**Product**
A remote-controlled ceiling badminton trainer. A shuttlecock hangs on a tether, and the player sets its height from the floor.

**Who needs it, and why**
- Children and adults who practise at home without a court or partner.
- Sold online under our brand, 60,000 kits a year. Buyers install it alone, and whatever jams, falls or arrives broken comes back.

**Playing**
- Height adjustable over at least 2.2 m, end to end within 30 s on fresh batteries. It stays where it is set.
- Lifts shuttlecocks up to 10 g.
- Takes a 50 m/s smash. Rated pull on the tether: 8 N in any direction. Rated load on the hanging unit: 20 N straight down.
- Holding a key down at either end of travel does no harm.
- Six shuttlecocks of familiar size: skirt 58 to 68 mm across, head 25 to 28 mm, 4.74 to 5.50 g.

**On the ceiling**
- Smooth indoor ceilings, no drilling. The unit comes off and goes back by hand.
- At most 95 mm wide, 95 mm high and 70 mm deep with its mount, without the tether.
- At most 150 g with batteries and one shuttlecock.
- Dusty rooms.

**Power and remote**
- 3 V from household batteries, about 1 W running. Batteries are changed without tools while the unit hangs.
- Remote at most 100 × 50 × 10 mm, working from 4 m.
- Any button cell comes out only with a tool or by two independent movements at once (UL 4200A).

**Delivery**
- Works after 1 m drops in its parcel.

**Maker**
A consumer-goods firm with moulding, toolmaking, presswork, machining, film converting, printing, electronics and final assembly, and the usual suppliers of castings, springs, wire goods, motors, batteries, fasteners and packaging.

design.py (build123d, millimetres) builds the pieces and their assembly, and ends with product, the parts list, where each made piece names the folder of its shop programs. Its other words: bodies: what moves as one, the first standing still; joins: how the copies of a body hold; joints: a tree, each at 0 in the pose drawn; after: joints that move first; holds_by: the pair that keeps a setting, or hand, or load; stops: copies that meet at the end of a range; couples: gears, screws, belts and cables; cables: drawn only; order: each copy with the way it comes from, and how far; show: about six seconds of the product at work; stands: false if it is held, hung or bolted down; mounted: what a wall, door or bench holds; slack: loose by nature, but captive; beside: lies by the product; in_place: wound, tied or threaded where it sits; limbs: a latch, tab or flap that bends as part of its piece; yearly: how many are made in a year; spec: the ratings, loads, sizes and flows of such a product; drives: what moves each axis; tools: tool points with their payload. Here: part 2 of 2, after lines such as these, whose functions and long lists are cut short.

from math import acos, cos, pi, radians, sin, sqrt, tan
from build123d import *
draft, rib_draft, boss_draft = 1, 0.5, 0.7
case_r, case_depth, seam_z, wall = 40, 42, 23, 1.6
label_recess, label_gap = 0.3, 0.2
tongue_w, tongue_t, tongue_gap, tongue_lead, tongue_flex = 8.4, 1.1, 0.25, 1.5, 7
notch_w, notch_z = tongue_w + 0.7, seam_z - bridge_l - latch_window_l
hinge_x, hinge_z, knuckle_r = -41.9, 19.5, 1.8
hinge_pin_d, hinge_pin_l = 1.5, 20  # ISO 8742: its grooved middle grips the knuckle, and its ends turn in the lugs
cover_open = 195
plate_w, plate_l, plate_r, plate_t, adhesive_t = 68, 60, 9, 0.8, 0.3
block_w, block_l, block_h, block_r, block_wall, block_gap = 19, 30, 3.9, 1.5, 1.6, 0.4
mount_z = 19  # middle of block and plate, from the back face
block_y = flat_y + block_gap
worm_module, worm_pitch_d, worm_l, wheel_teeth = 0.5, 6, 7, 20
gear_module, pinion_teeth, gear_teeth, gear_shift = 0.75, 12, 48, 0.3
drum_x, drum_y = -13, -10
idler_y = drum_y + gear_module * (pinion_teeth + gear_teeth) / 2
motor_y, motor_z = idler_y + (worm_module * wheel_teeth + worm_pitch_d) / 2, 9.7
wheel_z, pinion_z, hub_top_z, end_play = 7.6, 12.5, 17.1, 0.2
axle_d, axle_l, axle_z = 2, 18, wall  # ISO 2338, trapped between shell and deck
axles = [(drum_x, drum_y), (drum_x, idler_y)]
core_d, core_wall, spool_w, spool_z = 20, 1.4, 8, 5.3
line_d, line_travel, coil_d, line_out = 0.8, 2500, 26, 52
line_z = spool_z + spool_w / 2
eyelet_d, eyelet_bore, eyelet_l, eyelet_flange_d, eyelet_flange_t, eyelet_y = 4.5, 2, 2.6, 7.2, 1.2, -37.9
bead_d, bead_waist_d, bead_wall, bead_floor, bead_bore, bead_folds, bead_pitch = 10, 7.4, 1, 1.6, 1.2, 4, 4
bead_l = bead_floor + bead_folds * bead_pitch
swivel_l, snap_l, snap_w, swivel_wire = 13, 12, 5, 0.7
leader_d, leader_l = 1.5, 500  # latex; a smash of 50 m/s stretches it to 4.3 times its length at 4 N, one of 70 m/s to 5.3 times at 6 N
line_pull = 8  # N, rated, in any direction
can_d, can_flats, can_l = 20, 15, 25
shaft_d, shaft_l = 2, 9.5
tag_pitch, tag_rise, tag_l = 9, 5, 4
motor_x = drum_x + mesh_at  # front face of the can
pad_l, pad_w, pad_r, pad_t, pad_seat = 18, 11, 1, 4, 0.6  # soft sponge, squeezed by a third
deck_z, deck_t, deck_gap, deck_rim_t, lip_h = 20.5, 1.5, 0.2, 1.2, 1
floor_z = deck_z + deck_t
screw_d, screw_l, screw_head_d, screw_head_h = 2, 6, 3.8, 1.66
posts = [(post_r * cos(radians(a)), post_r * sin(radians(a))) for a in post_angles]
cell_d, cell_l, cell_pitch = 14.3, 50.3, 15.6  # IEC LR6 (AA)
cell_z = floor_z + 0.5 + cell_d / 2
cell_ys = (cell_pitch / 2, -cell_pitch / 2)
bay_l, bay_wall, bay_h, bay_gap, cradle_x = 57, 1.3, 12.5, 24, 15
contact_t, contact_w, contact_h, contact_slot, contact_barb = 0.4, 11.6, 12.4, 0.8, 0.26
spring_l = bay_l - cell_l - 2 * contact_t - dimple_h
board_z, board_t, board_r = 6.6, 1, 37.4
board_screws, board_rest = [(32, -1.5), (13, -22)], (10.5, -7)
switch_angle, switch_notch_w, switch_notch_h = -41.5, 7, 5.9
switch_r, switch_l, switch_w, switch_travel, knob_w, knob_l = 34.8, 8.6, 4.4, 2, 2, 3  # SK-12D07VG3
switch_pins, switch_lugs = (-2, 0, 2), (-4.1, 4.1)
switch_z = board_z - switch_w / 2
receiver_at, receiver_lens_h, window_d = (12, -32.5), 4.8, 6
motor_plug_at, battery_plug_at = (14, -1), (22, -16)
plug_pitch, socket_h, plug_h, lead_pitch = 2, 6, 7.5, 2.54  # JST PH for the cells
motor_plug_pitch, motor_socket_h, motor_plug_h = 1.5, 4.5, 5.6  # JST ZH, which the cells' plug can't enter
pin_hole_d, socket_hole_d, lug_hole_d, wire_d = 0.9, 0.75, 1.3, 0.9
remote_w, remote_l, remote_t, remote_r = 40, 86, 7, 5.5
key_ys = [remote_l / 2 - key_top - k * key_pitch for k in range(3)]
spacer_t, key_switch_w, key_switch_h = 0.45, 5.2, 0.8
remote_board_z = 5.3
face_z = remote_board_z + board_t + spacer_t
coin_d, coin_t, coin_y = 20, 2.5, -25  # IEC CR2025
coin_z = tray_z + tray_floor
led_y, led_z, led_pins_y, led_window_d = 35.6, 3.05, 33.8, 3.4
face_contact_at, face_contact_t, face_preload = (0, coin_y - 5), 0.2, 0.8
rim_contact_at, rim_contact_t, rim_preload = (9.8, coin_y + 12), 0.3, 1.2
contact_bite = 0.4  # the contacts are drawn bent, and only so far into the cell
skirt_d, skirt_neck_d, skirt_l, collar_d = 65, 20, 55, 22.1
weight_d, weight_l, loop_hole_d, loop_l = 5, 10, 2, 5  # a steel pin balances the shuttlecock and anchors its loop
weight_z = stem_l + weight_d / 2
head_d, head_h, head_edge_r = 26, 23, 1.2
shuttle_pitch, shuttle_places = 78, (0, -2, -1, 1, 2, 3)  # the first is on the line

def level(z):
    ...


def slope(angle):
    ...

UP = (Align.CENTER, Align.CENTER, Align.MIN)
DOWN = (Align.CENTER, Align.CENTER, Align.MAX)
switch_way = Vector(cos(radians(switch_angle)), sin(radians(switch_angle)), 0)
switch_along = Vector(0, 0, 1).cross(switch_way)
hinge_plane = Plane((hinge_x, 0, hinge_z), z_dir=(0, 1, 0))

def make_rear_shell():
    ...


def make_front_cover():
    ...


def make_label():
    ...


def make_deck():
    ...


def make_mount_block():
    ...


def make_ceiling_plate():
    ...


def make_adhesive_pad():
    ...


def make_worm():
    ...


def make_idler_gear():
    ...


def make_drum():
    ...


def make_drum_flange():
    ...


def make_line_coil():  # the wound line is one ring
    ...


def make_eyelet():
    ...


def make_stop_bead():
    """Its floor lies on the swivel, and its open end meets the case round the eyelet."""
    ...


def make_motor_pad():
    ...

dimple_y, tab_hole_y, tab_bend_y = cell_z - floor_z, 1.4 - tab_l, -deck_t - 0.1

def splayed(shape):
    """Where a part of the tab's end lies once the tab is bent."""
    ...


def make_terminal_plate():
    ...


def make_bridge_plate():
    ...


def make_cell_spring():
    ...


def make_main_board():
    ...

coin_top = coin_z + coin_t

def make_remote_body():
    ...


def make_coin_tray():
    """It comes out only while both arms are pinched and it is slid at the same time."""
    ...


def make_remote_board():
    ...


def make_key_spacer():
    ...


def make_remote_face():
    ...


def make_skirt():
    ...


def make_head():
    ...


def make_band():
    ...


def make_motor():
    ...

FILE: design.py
def make_motor_shaft():  # its knurl, which bites into the worm, is left plain
    with BuildPart() as shaft:
        with Locations((0, 0, shaft_l)):
            Cylinder(shaft_d / 2, shaft_l + can_l + 0.95, align=DOWN)
        fillet(shaft.edges().sort_by(Axis.Z)[-1], shaft_d / 2 - 0.2)
    return shaft.part


def make_motor_capacitor():
    with BuildPart() as capacitor:
        Cylinder(0.25, tag_pitch + 1, rotation=(0, 90, 0))
        Cylinder(1.1, 3.8, rotation=(0, 90, 0))
        fillet(capacitor.edges().filter_by(GeomType.CIRCLE).group_by(SortBy.RADIUS)[-1], 0.5)
    return capacitor.part


def dowel(d, length):
    with BuildPart() as pin:
        Cylinder(d / 2, length, align=UP)
        chamfer(pin.edges().filter_by(GeomType.CIRCLE), d / 10)
    return pin.part


def make_axle():
    return dowel(axle_d, axle_l)


def make_weight():
    return dowel(weight_d, weight_l)


def make_hinge_pin():  # its three grooves are left plain
    return dowel(hinge_pin_d, hinge_pin_l)


def make_screw():
    with BuildPart() as screw:
        with BuildSketch(Plane.XZ) as section:
            Polygon((0, -screw_l), (0.2, -screw_l), (screw_d / 2, 1.6 - screw_l), (screw_d / 2, 0), (screw_head_d / 2, 0), (screw_head_d / 2, screw_head_h), (0, screw_head_h), align=None)
            fillet(section.vertices().group_by(Axis.Y)[-1].sort_by(Axis.X)[-1], 0.7)
        revolve(axis=Axis.Z)
        with BuildSketch(level(screw_head_h)):
            Rectangle(2, 0.5)
            Rectangle(0.5, 2)
        extrude(amount=-1, mode=Mode.SUBTRACT)
    return screw.part


def make_cell():
    with BuildPart() as cell:
        Cylinder(cell_d / 2, cell_l - 1.2, align=UP)
        chamfer(cell.edges().filter_by(GeomType.CIRCLE), 0.4)
        Cylinder(2.55, cell_l, align=UP)
    return cell.part


def make_swivel():
    """A barrel with an eye at each end; from the lower one hangs the snap that takes the leader's loop."""
    eye_r = 1.85
    with BuildPart() as swivel:
        with Locations((0, 0, -swivel_l / 2)):
            Cylinder(1.5, 5)
            fillet(swivel.edges().filter_by(GeomType.CIRCLE), 0.9)
        with Locations((0, 0, -eye_r - swivel_wire / 2), (0, 0, eye_r + swivel_wire / 2 - swivel_l)):
            Torus(eye_r, swivel_wire / 2, rotation=(90, 0, 0))
        with BuildSketch(Plane.YZ.offset(-swivel_wire / 2)):
            with Locations((0, -swivel_l - snap_l / 2 + 0.6)):
                SlotOverall(snap_l + 1.2, snap_w, rotation=90)
                SlotOverall(snap_l + 1.2 - 2 * swivel_wire, snap_w - 2 * swivel_wire, rotation=90, mode=Mode.SUBTRACT)
        extrude(amount=swivel_wire)
        # Clasp that the snap's wire hooks into
        with Locations((0, (snap_w - swivel_wire) / 2, -swivel_l - snap_l / 3)):
            Box(1.3, 1.3, 3.5)
    return swivel.part


def make_power_switch():
    """Its knob points along X; it hangs under the board."""
    with BuildPart() as switch:
        Box(switch_w, switch_l, switch_w, align=DOWN)
        with Locations((1, 0, -switch_w / 2)):
            Box(switch_w, knob_w + switch_travel, knob_w + 0.1, mode=Mode.SUBTRACT)
        with Locations([(0, y) for y in switch_pins]):
            Box(0.3, 0.6, 2.4, align=UP)
        with Locations([(0, y) for y in switch_lugs]):
            Box(1.1, 0.4, 2.4, align=UP)
    return switch.part


def make_power_slider():
    with BuildPart() as slider:
        with Locations((1.05 - switch_w / 2, 0, -switch_w / 2)):
            Box(switch_w + knob_l - 1.05, knob_w, knob_w, align=(Align.MIN, Align.CENTER, Align.CENTER))
    return slider.part


def make_receiver():
    with BuildPart() as receiver:
        with Locations((0, -0.2, 0.6)):
            Box(5, 2.8, 6.95, align=UP)
        with Locations((0, -1.4, receiver_lens_h)):
            Sphere(2)
        with Locations((0, 0, 0.9)):
            Box(2 * lead_pitch + 0.5, 0.3, 0.5, align=UP)
            with GridLocations(lead_pitch, 0, 3, 1):
                Box(0.5, 0.3, 3.4, align=DOWN)
        split(bisect_by=Plane.XZ.offset(-1.2))
    return receiver.part


def jst_socket(pitch, width, depth, high, offset):
    with BuildPart() as socket:
        with Locations((0, -offset)):
            Box(width, depth, high, align=UP)
            with Locations((0, 0, 1.5)):
                Box(width - 1, depth - 1, high, align=UP, mode=Mode.SUBTRACT)
                with Locations((0, depth / 2 - 0.25)):
                    Box(1.1, 1, high, align=UP, mode=Mode.SUBTRACT)
        with GridLocations(pitch, 0, 2, 1):
            Box(0.5, 0.5, 3, align=DOWN)
    return socket.part


def jst_plug(width, depth, high, offset):
    with BuildPart() as plug:
        with Locations((0, -offset, 1.5)):
            Box(width - 0.96, depth - 0.96, high - 1.5, align=UP)
            with Locations((0, depth / 2 - 0.35)):
                Box(1, 0.7, high - 1.5, align=UP)
        with Locations((0, -offset, high)):
            Box(width - 0.1, depth, 0.9, align=DOWN)
    return plug.part


def make_socket():
    return jst_socket(plug_pitch, 5.9, 4.5, socket_h, 0.55)


def make_plug():
    return jst_plug(5.9, 4.5, plug_h, 0.55)


def make_motor_socket():
    return jst_socket(motor_plug_pitch, 4.5, 3.5, motor_socket_h, 0.45)


def make_motor_plug():
    return jst_plug(4.5, 3.5, motor_plug_h, 0.45)


def make_key_switch():
    with BuildPart() as switch:
        with BuildSketch():
            RectangleRounded(key_switch_w, key_switch_w, 1)
        extrude(amount=key_switch_h / 2)
        Cylinder(1.5, key_switch_h, align=UP)
    return switch.part


def make_remote_led():
    """It points along Y, and its bent leads lie on the board above it."""
    rise = remote_board_z - led_z
    with BuildPart() as led:
        with BuildSketch() as section:
            Polygon((0, 0), (1.9, 0), (1.9, 1), (1.5, 1), (1.5, 5.2), (0, 5.2), align=None)
            fillet(section.vertices().group_by(Axis.Y)[-1].sort_by(Axis.X)[-1], 1.45)
        revolve(axis=Axis.Y)
        with BuildSketch(Plane.YZ.offset(lead_pitch / 2 - 0.25), Plane.YZ.offset(-lead_pitch / 2 - 0.25)):
            Polygon((0, 0.25), (-0.8, 0.25), (-0.8, rise), (-3, rise), (-3, rise - 0.5), (-1.3, rise - 0.5), (-1.3, -0.25), (0, -0.25), align=None)
        extrude(amount=0.5)
    return led.part


def make_coin_cell():
    with BuildPart() as cell:
        Cylinder(coin_d / 2, coin_t - 0.4, align=UP)
        Cylinder(coin_d / 2 - 1.5, coin_t, align=UP)
    return cell.part


def strip(path, thickness):
    """The section of a contact strip that is bent along a path."""
    with BuildSketch() as section:
        Polygon(*path, *[(u, v + thickness) for u, v in path[::-1]], align=None)
    return section.sketch


def make_face_contact():
    """It lies under the board and bears on the coin cell's minus face."""
    drop = remote_board_z - coin_top + contact_bite
    with BuildPart() as contact:
        extrude(Plane.YZ * strip([(-2, -face_contact_t), (1.5, -face_contact_t), (9.5, -drop), (10.3, 0.2 - drop)], face_contact_t), amount=1.5, both=True)
    return contact.part


def make_rim_contact():
    """It hangs from the board, and its blade bears on the side of the coin cell's plus rim."""
    crest_x, crest_y = coin_d / 2 - contact_bite - rim_contact_at[0], coin_y - rim_contact_at[1]
    root_x, top = 1.5 - rim_contact_t, coin_top - 0.45 - remote_board_z
    with BuildPart() as contact:
        blade = strip([(crest_y - 1.8, crest_x + rim_preload), (crest_y, crest_x), (-1.5, root_x), (1.5, root_x)], rim_contact_t)
        extrude(Plane((0, 0, top), x_dir=(0, 1, 0), z_dir=(0, 0, -1)) * blade, amount=1.8, dir=(0, 0, -1))
        with Locations((root_x, 0)):
            Box(rim_contact_t, 3, 0.3 - top, align=(Align.MIN, Align.CENTER, Align.MAX))
        Box(3, 3, rim_contact_t, align=DOWN)
    return contact.part


# ---------------------------------------------------------------- assembly

nose_z = skirt_l + head_h
leader_z = nose_z + loop_l + leader_l
swivel_z = leader_z + snap_l + swivel_l - swivel_wire
hang_z = swivel_z + bead_l + line_out + case_r - (seam_z - line_z - bead_waist_d / 2) * slope(draft)
exit_z = hang_z + eyelet_y - eyelet_l
CASE = Plane((0, case_depth / 2, hang_z), x_dir=(1, 0, 0), z_dir=(0, -1, 0)).location
MOUNT = Pos(0, case_depth / 2 - mount_z, hang_z + block_y)
MOTOR = CASE * Plane((motor_x, motor_y, motor_z), x_dir=(0, -1, 0), z_dir=(-1, 0, 0)).location
DRUM = CASE * Pos(drum_x, drum_y)
BOARD = CASE * Pos(0, 0, board_z + board_t)
SWITCH = CASE * Rot(0, 0, switch_angle) * Pos(switch_r, 0, board_z)
line_y = case_depth / 2 - line_z
shuttles = [Pos(k * shuttle_pitch, line_y, 0) for k in shuttle_places]
REMOTE = Pos((min(shuttle_places) - 0.9) * shuttle_pitch, line_y, remote_l / 2) * Rot(90, 0, 0)


def bay_end(side, y, inward=0, z=floor_z):
    """A place on the left (-1) or right (1) end wall of the cell bay, with Z into the bay and Y toward the cover."""
    return CASE * Plane((side * (bay_l / 2 - inward), y, z), x_dir=(0, -side, 0), z_dir=(-side, 0, 0)).location


def at(x, y, z, frame=CASE):
    return [round(v, 3) for v in (frame * Pos(x, y, z)).position]


def way(x, y, z, frame=CASE):
    return [round(v, 4) for v in (frame * Pos(x, y, z)).position - frame.position]


if __name__ == "__main__":
    axle, screw, cell, terminal, spring = make_axle(), make_screw(), make_cell(), make_terminal_plate(), make_cell_spring()
    key_switch = make_key_switch()
    skirt, weight, head, band = make_skirt(), make_weight(), make_head(), make_band()
    assembly = Compound(children=[
        MOUNT * make_mount_block(),  # Mount block-1
        MOUNT * Pos(0, 0, block_h) * make_ceiling_plate(),  # Ceiling plate-1
        MOUNT * Pos(0, 0, block_h + plate_t) * make_adhesive_pad(),  # Adhesive pad-1
        CASE * make_rear_shell(),  # Rear shell-1
        CASE * make_front_cover(),  # Front cover-1
        CASE * Pos(0, 0, case_depth - label_recess) * make_label(),  # Label-1
        CASE * hinge_plane.offset(-hinge_pin_l / 2).location * make_hinge_pin(),  # Hinge pin-1
        CASE * make_deck(),  # Deck-1
        *[CASE * Pos(x, y, floor_z) * screw for x, y in posts],  # Screw
        *[BOARD * Pos(x, y) * screw for x, y in board_screws],  # Screw
        *[CASE * Pos(x, y, axle_z) * axle for x, y in axles],  # Axle
        MOTOR * make_motor(),  # Motor-1
        MOTOR * make_motor_shaft(),  # Motor shaft-1
        MOTOR * Pos(0, tag_rise + 0.4, -can_l - tag_l + 0.6) * make_motor_capacitor(),  # Motor capacitor-1
        CASE * Pos(motor_x + can_l / 2, motor_y, deck_z - pad_seat - pad_t) * make_motor_pad(),  # Motor pad-1
        MOTOR * make_worm(),  # Worm-1
        CASE * Pos(drum_x, idler_y) * make_idler_gear(),  # Idler gear-1
        DRUM * make_drum(),  # Drum-1
        DRUM * make_drum_flange(),  # Drum flange-1
        DRUM * make_line_coil(),  # Line coil-1
        CASE * Pos(0, eyelet_y, line_z) * Rot(90, 0, 0) * make_eyelet(),  # Eyelet-1
        Pos(0, line_y, swivel_z) * make_stop_bead(),  # Stop bead-1
        Pos(0, line_y, swivel_z) * make_swivel(),  # Swivel-1
        *[bay_end(1, y) * terminal for y in cell_ys],  # Terminal plate
        bay_end(-1, 0) * make_bridge_plate(),  # Bridge plate-1
        *[bay_end(side, y, contact_t, cell_z) * spring for side, y in zip((-1, 1), cell_ys)],  # Cell spring
        *[bay_end(side, y, contact_t + spring_l, cell_z) * cell for side, y in zip((-1, 1), cell_ys)],  # Cell
        CASE * Pos(0, 0, board_z) * make_main_board(),  # Main board-1
        SWITCH * make_power_switch(),  # Power switch-1
        SWITCH * Pos(0, switch_travel / 2) * make_power_slider(),  # Power slider-1
        BOARD * Pos(*receiver_at) * make_receiver(),  # Receiver-1
        BOARD * Pos(*battery_plug_at) * make_socket(),  # Socket-1
        BOARD * Pos(*battery_plug_at) * make_plug(),  # Plug-1
        BOARD * Pos(*motor_plug_at) * make_motor_socket(),  # Motor socket-1
        BOARD * Pos(*motor_plug_at) * make_motor_plug(),  # Motor plug-1
        REMOTE * make_remote_body(),  # Remote body-1
        REMOTE * Pos(0, 0, remote_board_z) * make_remote_board(),  # Remote board-1
        REMOTE * Pos(0, 0, face_z - spacer_t) * make_key_spacer(),  # Key spacer-1
        REMOTE * Pos(0, 0, face_z) * make_remote_face(),  # Remote face-1
        *[REMOTE * Pos(0, y, face_z - spacer_t) * key_switch for y in key_ys],  # Key switch
        REMOTE * Pos(0, led_y, led_z) * make_remote_led(),  # Remote LED-1
        REMOTE * Pos(*face_contact_at, remote_board_z) * make_face_contact(),  # Face contact-1
        REMOTE * Pos(*rim_contact_at, remote_board_z) * make_rim_contact(),  # Rim contact-1
        REMOTE * make_coin_tray(),  # Coin tray-1
        REMOTE * Pos(0, coin_y, coin_z) * make_coin_cell(),  # Coin cell-1
        *[place * skirt for place in shuttles],  # Skirt
        *[place * Pos(-weight_l / 2, 0, skirt_l + weight_z) * Rot(0, 90, 0) * weight for place in shuttles],  # Weight
        *[place * Pos(0, 0, skirt_l) * head for place in shuttles],  # Head
        *[place * Pos(0, 0, skirt_l) * band for place in shuttles],  # Band
    ])


# ---------------------------------------------------------------- product

FRONT, BACK, ABOVE, BELOW = [0, -1, 0], [0, 1, 0], [0, 0, 1], [0, 0, -1]
spares = range(2, len(shuttles) + 1)
remote_copies = ["Remote body-1", "Remote board-1", "Key spacer-1", "Remote face-1", "Key switch-1", "Key switch-2", "Key switch-3", "Remote LED-1", "Face contact-1", "Rim contact-1", "Coin tray-1", "Coin cell-1"]
plug_top, motor_plug_top = board_z + board_t + plug_h, board_z + board_t + motor_plug_h
tab_hole = splayed(Vertex(0, tab_hole_y, contact_t / 2))
tab_x, tab_z, lead_z = bay_l / 2 - tab_hole.Z, floor_z + tab_hole.Y, deck_z - 1.6
tag_x, tag_z = motor_x + can_l + tag_l, motor_z + tag_rise
MOTOR_UNIT, SWITCH_UNIT = "DC motor FA-130 with knurled shaft, 3 V 1 W, 0.9 A stalled", "slide switch SK-12D07VG3 SPDT 50 V 0.5 A"


def made(folder, material, finish, **more):
    return {"folder": folder, "material": material, "finish": finish, **more}


def bought(name, material, finish, grams, **more):
    return {"bought": name, "material": material, "finish": finish, "grams": grams, **more}


def put(copies, side, travel):
    return {"put": copies.split(", "), "from": side, "travel": travel}


def wire(colour, *points):
    return {"d": wire_d, "finish": f"{colour} plastic", "through": [["case", at(*p), way(*d)] for p, d in points]}


def cell_lead(colour, tab_y, side):
    """It lies in a loop, so that the deck can be turned up to reach the plug."""
    x, y = battery_plug_at[0] + side * plug_pitch / 2, battery_plug_at[1]
    return wire(colour, ((tab_x, tab_y, tab_z), (-0.5, -1, -1)), ((x + 8, y, plug_top - 2), (0, -1, 0)), ((x + 2, y - 10, plug_top - 1), (-1, 0, 0.3)),
                ((x, y - 4, lead_z), (0.2, 1, 0)), ((x, y, plug_top), (0, 0, -1)))


def motor_lead(colour, side, *from_tag):
    x, y = motor_plug_at[0] + side * motor_plug_pitch / 2, motor_plug_at[1]
    return wire(colour, *from_tag, ((x, y + 4, lead_z - 1), (0, -1, 0)), ((x, y, motor_plug_top), (0, 0, -1)))


def tether_loop(body, place, top):
    """A ring of line that passes round a shuttlecock's weight and up through its nose."""
    pin_z, wide, close = skirt_l + weight_z, (weight_d + line_d) / 2, line_d / 2 + 0.05
    leg = [(wide, pin_z), (close, pin_z + weight_d), (close, top - line_d)]
    under = [body, at(0, 0, pin_z - wide, place), BACK]
    through = [under, *[[body, at(0, y, z, place), ABOVE] for y, z in leg], *[[body, at(0, -y, z, place), BELOW] for y, z in leg[::-1]], under]
    return {"d": line_d, "finish": "#e9e9e2 plastic", "through": through}


def shuttle_steps(n):
    return [{"put": [f"Head-{n}"]}, put(f"Weight-{n}", BELOW, 20), put(f"Skirt-{n}", BELOW, 15), {"put": [f"Band-{n}"], "in_place": "wound"}]


product = {
    "name": "Ceiling badminton trainer with remote control",
    "yearly": 60000,
    "pieces": {
        "Mount block": made("mount_block", "PC", "clear grey plastic"),
        "Ceiling plate": made("ceiling_plate", "PC", "clear"),
        "Adhesive pad": made("adhesive_pad", "PET", "clear"),  # acrylic gel tape on a PET carrier
        "Rear shell": made("rear_shell", "ABS", "#cfcfd9 plastic"),
        "Front cover": made("front_cover", "ABS", "#9f9dc8 plastic"),
        "Label": made("label", "PET", "#7a7fdd plastic"),
        "Deck": made("deck", "ABS", "#cfcfd9 plastic"),
        "Worm": made("worm", "acetal (POM)", "white plastic"),
        "Idler gear": made("idler_gear", "PA6", "#e8dfc4 plastic"),
        "Drum": made("drum", "acetal (POM)", "white plastic"),
        "Drum flange": made("drum_flange", "acetal (POM)", "white plastic"),
        "Eyelet": made("eyelet", "acetal (POM)", "white plastic"),
        "Stop bead": made("stop_bead", "TPE", "white rubber"),  # 40 Shore A
        "Motor pad": made("motor_pad", "foam", "black foam"),
        "Terminal plate": made("terminal_plate", "brass C260", "nickel", set=True),
        "Bridge plate": made("bridge_plate", "brass C260", "nickel", set=True),
        "Cell spring": made("cell_spring", "spring steel", "nickel"),
        "Main board": made("main_board", "FR4", "green plastic"),
        "Remote body": made("remote_body", "ABS", "#e4e4e4 plastic", set=True),
        "Coin tray": made("coin_tray", "ABS", "#e4e4e4 plastic"),
        "Remote board": made("remote_board", "FR4", "green plastic"),
        "Key spacer": made("key_spacer", "PET", "white plastic"),
        "Remote face": made("remote_face", "PC", "#d7d7d7 plastic", flexible=True),
        "Skirt": made("skirt", "PA6", "#ece75a plastic"),
        "Head": made("head", "foam", "#f0eeea plastic"),  # EVA foam
        "Band": bought("PVC tape 3.6 mm", "PVC", "#1767dc plastic", 0.05),
        "Motor": bought(MOTOR_UNIT, "steel", "zinc steel", 14.1),
        "Motor shaft": bought(MOTOR_UNIT, "steel", "steel", 0.9),
        "Motor capacitor": bought("axial ceramic capacitor 100 nF 50 V", "ceramic", "#d9a441 plastic", 0.1),
        "Axle": {"bought": f"ISO2338 {axle_d}x{axle_l}"},
        "Weight": {"bought": f"ISO2338 {weight_d}x{weight_l}"},
        "Hinge pin": bought(f"centre-grooved pin ISO 8742 {hinge_pin_d}x{hinge_pin_l}", "steel", "zinc steel", 0.28),
        "Screw": {"bought": f"TAPPING {screw_d}x{screw_l}"},
        "Cell": bought("CELL AA", "steel", "black plastic", 23),
        "Line coil": bought("braided nylon line 0.8 mm x 2.6 m", "nylon", "#e9e9e2 plastic", 1.2),
        "Swivel": bought("barrel swivel with snap, size 10", "brass", "nickel", 0.4),
        "Power switch": bought(SWITCH_UNIT, "steel", "zinc steel", 0.5),
        "Power slider": bought(SWITCH_UNIT, "PA6", "black plastic", 0.05),
        "Receiver": bought("infrared receiver TSOP98238 38 kHz, 2.0 to 3.6 V", "epoxy", "black plastic", 0.3),
        "Socket": bought("JST B2B-PH-K socket 2 A", "PA6", "#efe9d8 plastic", 0.15),
        "Plug": bought("JST PHR-2 plug 2 A", "PA6", "#efe9d8 plastic", 0.1),
        "Motor socket": bought("JST B2B-ZR socket 1 A", "PA6", "#efe9d8 plastic", 0.08),
        "Motor plug": bought("JST ZHR-2 plug 1 A", "PA6", "#efe9d8 plastic", 0.05),
        "Key switch": bought("flat tactile switch SKQG 5.2 x 5.2 x 0.8, 1 N, 50 mA", "stainless steel", "stainless steel", 0.05),
        "Remote LED": bought("infrared LED 3 mm 940 nm 1.3 V 0.04 W", "epoxy", "clear", 0.15),
        "Face contact": bought(f"SMD coin cell spring contact, minus, working deflection {face_preload} mm", "stainless spring steel 301", "nickel", 0.06, flexible=True),
        "Rim contact": bought(f"SMD coin cell spring contact, plus, working deflection {rim_preload} mm", "stainless spring steel 301", "nickel", 0.1, flexible=True),
        "Coin cell": bought("lithium coin cell CR2025 3 V", "stainless steel", "stainless steel", 2.5),
    },
    "bodies": {
        "case": [],
        "cover": ["Front cover-1", "Label-1", "Hinge pin-1"],
        "rotor": ["Motor shaft-1", "Worm-1"],
        "idler": ["Idler gear-1"],
        "drum": ["Drum-1", "Drum flange-1", "Line coil-1"],
        "tackle": ["Stop bead-1", "Swivel-1"],
        "shuttlecock": ["Skirt-1", "Weight-1", "Head-1", "Band-1"],
        "slider": ["Power slider-1"],
    },
    "joins": [
        ["Adhesive pad-1", "Ceiling plate-1", "glue"],
        ["Ceiling plate-1", "Mount block-1", "weld"],  # solvent-welded over the block's top
        ["Rear shell-1", "Mount block-1", "snap"],  # a catch, which opens only when the finger's end is pressed up
        ["Label-1", "Front cover-1", "glue"],
        ["Hinge pin-1", "Front cover-1", "press"],
        ["Worm-1", "Motor shaft-1", "press"],
        ["Motor capacitor-1", "Motor-1", "solder"],
        ["Motor pad-1", "Deck-1", "glue"],
        ["Drum flange-1", "Drum-1", "snap"],
        ["Line coil-1", "Drum-1", "linked"],
        *[[plate, "Deck-1", "press"] for plate in ("Terminal plate-1", "Terminal plate-2", "Bridge plate-1")],  # the barbs locate them and the bent tabs lock them
        *[[f"Cell-{n}", "Deck-1", "snap"] for n in (1, 2)],
        ["Cell spring-1", "Bridge plate-1", "solder"],
        ["Cell spring-2", "Terminal plate-2", "solder"],
        *[[part, "Main board-1", "solder"] for part in ("Power switch-1", "Receiver-1", "Socket-1", "Motor socket-1")],
        *[[*pair, "press"] for pair in (("Plug-1", "Socket-1"), ("Motor plug-1", "Motor socket-1"))],  # held by their contacts and a friction lock
        *[[part, "Remote board-1", "solder"] for part in remote_copies[4:10]],
        ["Remote body-1", "Remote board-1", "stake"],
        ["Key spacer-1", "Remote board-1", "glue"],
        ["Remote face-1", "Key spacer-1", "glue"],
        ["Remote face-1", "Remote body-1", "glue"],
        ["Coin tray-1", "Remote body-1", "snap"],
        *[[f"{piece}-{n}", f"Head-{n}", "glue"] for n in (1, *spares) for piece in ("Skirt", "Band")],
    ],
    "joints": [
        {"name": "drum", "type": "hinge", "on": "case", "moves": "drum", "at": at(drum_x, drum_y, line_z), "axis": BACK},
        {"name": "idler", "type": "hinge", "on": "case", "moves": "idler", "at": at(drum_x, idler_y, pinion_z), "axis": BACK},
        {"name": "motor", "type": "hinge", "on": "case", "moves": "rotor", "at": at(motor_x, motor_y, motor_z), "axis": [-1, 0, 0]},
        {"name": "line", "type": "cord", "on": "case", "moves": "tackle", "at": [0, line_y, exit_z], "axis": BELOW, "range": [-line_out, line_travel - line_out]},
        {"name": "swing", "type": "ball", "on": "tackle", "moves": "shuttlecock", "at": [0, line_y, leader_z], "axis": ABOVE, "slack": True},
        {"name": "cover", "type": "hinge", "on": "case", "moves": "cover", "at": at(hinge_x, 0, hinge_z), "axis": BELOW, "range": [0, cover_open], "holds_by": ["Front cover-1", "Rear shell-1"], "after": {"latch": tongue_flex}},
        {"name": "power", "type": "slide", "on": "case", "moves": "slider", "at": at(*(switch_way * switch_r + Vector(0, 0, switch_z))), "axis": way(*switch_along), "range": [-switch_travel, 0], "holds_by": ["Power slider-1", "Power switch-1"]},
    ],
    "limbs": [{"name": "latch", "of": "Front cover-1", "box": [[case_r - 2, -tongue_w, notch_z], [case_r + 2, tongue_w, seam_z - 0.05]], "at": at(case_r - tongue_t / 2, 0, seam_z), "axis": ABOVE, "range": [0, tongue_flex]}],
    "stops": [
        {"joint": "cover", "at": 0, "between": ["Front cover-1", "Rear shell-1"]},
        {"joint": "cover", "at": cover_open, "between": ["Front cover-1", "Rear shell-1"]},
        {"joint": "latch", "at": tongue_flex, "between": ["latch", "Deck-1"]},
        {"joint": "line", "at": -line_out, "between": ["Stop bead-1", "Rear shell-1"]},
        *[{"joint": "power", "at": end, "between": ["Power slider-1", "Power switch-1"]} for end in (-switch_travel, 0)],
    ],
    "couples": [
        {"follows": "idler", "drive": "drum", "ratio": -gear_teeth / pinion_teeth, "between": ["Idler gear-1", "Drum-1"]},
        {"follows": "motor", "drive": "idler", "ratio": wheel_teeth, "between": ["Worm-1", "Idler gear-1"]},
        {"follows": "line", "drive": "drum", "ratio": pi * (core_d + coil_d) / 2 / 360, "drum": "Drum-1"},  # at the coil's mean diameter
    ],
    # 0.8 mN m at 7000 rpm, and 1.8 mN m stalled on the 0.7 A that cells and board pass, through 80:1 at 28 % efficiency; the worm holds the line when the motor is off
    "drives": [{"joint": "drum", "by": ["Motor-1", "Motor shaft-1"], "rated": 0.018, "peak": 0.04, "speed": 525, "brake": False}],
    "tools": [{"on": "Head-1", "at": at(0, 0, nose_z, shuttles[0]), "payload_kg": 0.01}],
    # Supply: two AA cells in series, 3 V, 0.3 A running and 0.7 A stalled; bridge plate between them, terminal plates by red and black leads to the PH plug (J1, 2 A), then the resettable fuse F1.
    # Stop: the slide switch SW1 works Q5 (AO3401A, 4 A), which breaks the plus lead behind the fuse; the remote's top key stops the motor.
    # Motor: H-bridge Q1 to Q4 (AO3400A and AO3401A, 4 A) through the ZH socket (J2, 1 A) and the yellow and blue leads; U1 reads shunt R1 and cuts the motor when the bead meets the case.
    # Sensor: infrared receiver U2, on an input of U1; it needs 2.0 V, which the running motor leaves it down to 1.15 V a cell.
    # There is no brake, encoder or lower stop: the motor runs only while a key is held, and a line that is run past its end winds on the other way unharmed.
    # Remote: CR2025, 3 V, 30 mA pulsed at most, plus from its rim and minus from its face, to the encoder chip, three keys and the LED.
    # Both chips are ATtiny202, programmed through their test pads; their firmware is left out
    "cables": [
        # Line and leader; the leader has a loop at each end, one in the swivel's snap and one hitched through the shuttlecock's loop
        {"d": line_d, "finish": "#e9e9e2 plastic", "through": [["case", at(0, drum_y, line_z), BELOW], ["case", [0, line_y, exit_z], BELOW], ["tackle", [0, line_y, swivel_z], BELOW]]},
        {"d": leader_d, "finish": "#e8d9a8 rubber", "through": [["tackle", [0, line_y, leader_z], BELOW], ["shuttlecock", at(0, 0, nose_z + loop_l - line_d, shuttles[0]), BELOW]]},
        tether_loop("shuttlecock", shuttles[0], nose_z + loop_l),
        *[tether_loop("case", place, nose_z) for place in shuttles[1:]],  # a spare's loop is tucked into its nose
        cell_lead("red", cell_ys[0], -1),
        cell_lead("black", cell_ys[1], 1),
        motor_lead("yellow", -1, ((tag_x - 0.5, motor_y - tag_pitch / 2, tag_z), (0, -1, 0))),
        motor_lead("blue", 1, ((tag_x, motor_y + tag_pitch / 2, tag_z), (0.5, -1.5, 0)), ((tag_x + 1.3, motor_y - tag_pitch / 2, tag_z), (-0.1, -1, 0))),
    ],

    "order": [
        {"put": ["Rear shell-1"]},
        put("Axle-1, Axle-2", FRONT, 30),
        {"put": ["Eyelet-1"], "path": [[0, 0, 4], [0, -25, 0]]},
        {"group": "electronics", "steps": [{"put": ["Main board-1"]}, {"put": ["Power switch-1", "Power slider-1"], "from": BACK, "travel": 8}, put("Receiver-1, Socket-1, Motor socket-1", FRONT, 10)]},
        {"put": ["@electronics"], "path": [way(*(switch_way * -2.6)), [0, -30, 0]]},
        put("Screw-4, Screw-5", FRONT, 25),
        {"group": "motor", "steps": [{"put": ["Motor-1", "Motor shaft-1"]}, put("Worm-1", [-1, 0, 0], 12), put("Motor capacitor-1", FRONT, 8)]},
        put("@motor", FRONT, 30),
        put("Idler gear-1", FRONT, 25),
        {"group": "drum", "steps": [{"put": ["Drum-1"]}, put("Drum flange-1", BACK, 16), {"put": ["Line coil-1"], "in_place": "wound"}]},
        put("@drum", FRONT, 25),
        put("Plug-1, Motor plug-1", FRONT, 20),  # the cells' plug comes on the deck's leads
        {"group": "bridge", "steps": [{"put": ["Bridge plate-1"]}, put("Cell spring-1", [1, 0, 0], 10)]},
        {"group": "minus terminal", "steps": [{"put": ["Terminal plate-2"]}, put("Cell spring-2", [-1, 0, 0], 10)]},
        {"group": "deck", "steps": [{"put": ["Deck-1"]}, put("Motor pad-1", BACK, 15), *[put(copy, FRONT, 20) for copy in ("@bridge", "@minus terminal", "Terminal plate-1")]]},
        put("@deck", FRONT, 25),
        put("Screw-1, Screw-2, Screw-3", FRONT, 20),
        put("Cell-1, Cell-2", FRONT, 20),
        put("Front cover-1", FRONT, 30),
        put("Hinge pin-1", ABOVE, 22),
        put("Label-1", FRONT, 10),
        {"group": "mount", "steps": [{"put": ["Mount block-1"]}, put("Ceiling plate-1", ABOVE, 10), put("Adhesive pad-1", ABOVE, 10)]},
        put("@mount", FRONT, 50),
        put("Stop bead-1", BELOW, 20),
        put("Swivel-1", BELOW, 20),  # the bead is threaded on the line and the swivel knotted to it
        *[step for n in (1, *spares) for step in ({"group": f"shuttlecock {n}", "steps": shuttle_steps(n)}, put(f"@shuttlecock {n}", FRONT if n == 1 else ABOVE, 80))],
        {"group": "remote board", "steps": [{"put": ["Remote board-1"]}, put("Key switch-1, Key switch-2, Key switch-3", FRONT, 5), put("Remote LED-1, Face contact-1, Rim contact-1", BACK, 8)]},
        {"group": "coin tray", "steps": [{"put": ["Coin tray-1"]}, put("Coin cell-1", FRONT, 8)]},
        put("Remote body-1", ABOVE, 90),
        put("@remote board", FRONT, 12),
        put("Key spacer-1", FRONT, 8),
        put("Remote face-1", FRONT, 8),
        put("@coin tray", BELOW, 35),
    ],
    "show": [
        {"move": {"drum": -250}, "seconds": 1, "steady": True},
        {"move": {"swing.lean": 45, "swing.tilt": 40}, "seconds": 0.35},
        {"move": {"swing.lean": -27, "swing.tilt": -24}, "seconds": 0.6},
        {"move": {"swing.lean": 45, "swing.tilt": 40}, "seconds": 0.45},
        {"move": {"swing.lean": 0, "swing.tilt": 0}, "seconds": 0.5},
        {"move": {"latch": tongue_flex}, "seconds": 0.2},
        {"move": {"cover": 110}, "seconds": 0.9},
        {"move": {"drum": 0}, "seconds": 1, "steady": True},
        {"move": {"cover": 0}, "seconds": 0.8},
        {"move": {"latch": 0}, "seconds": 0.2},
    ],
    "stands": False,
    "mounted": ["Adhesive pad-1"],
    "beside": remote_copies + [f"{piece}-{n}" for n in spares for piece in ("Skirt", "Weight", "Head", "Band")],
    "spec": {
        "grams": 132,
        "volts": 3,
        "watts": 1,
        "loads": [
            {"on": "Rear shell-1", "newtons": 20, "way": BELOW},
            *[{"on": "Rear shell-1", "newtons": line_pull, "way": side, "at": at(0, eyelet_y, line_z)} for side in ([1, 0, 0], FRONT, BACK)],
            {"joint": "drum", "newton_metres": line_pull * coil_d / 2000},
        ],
    },
}
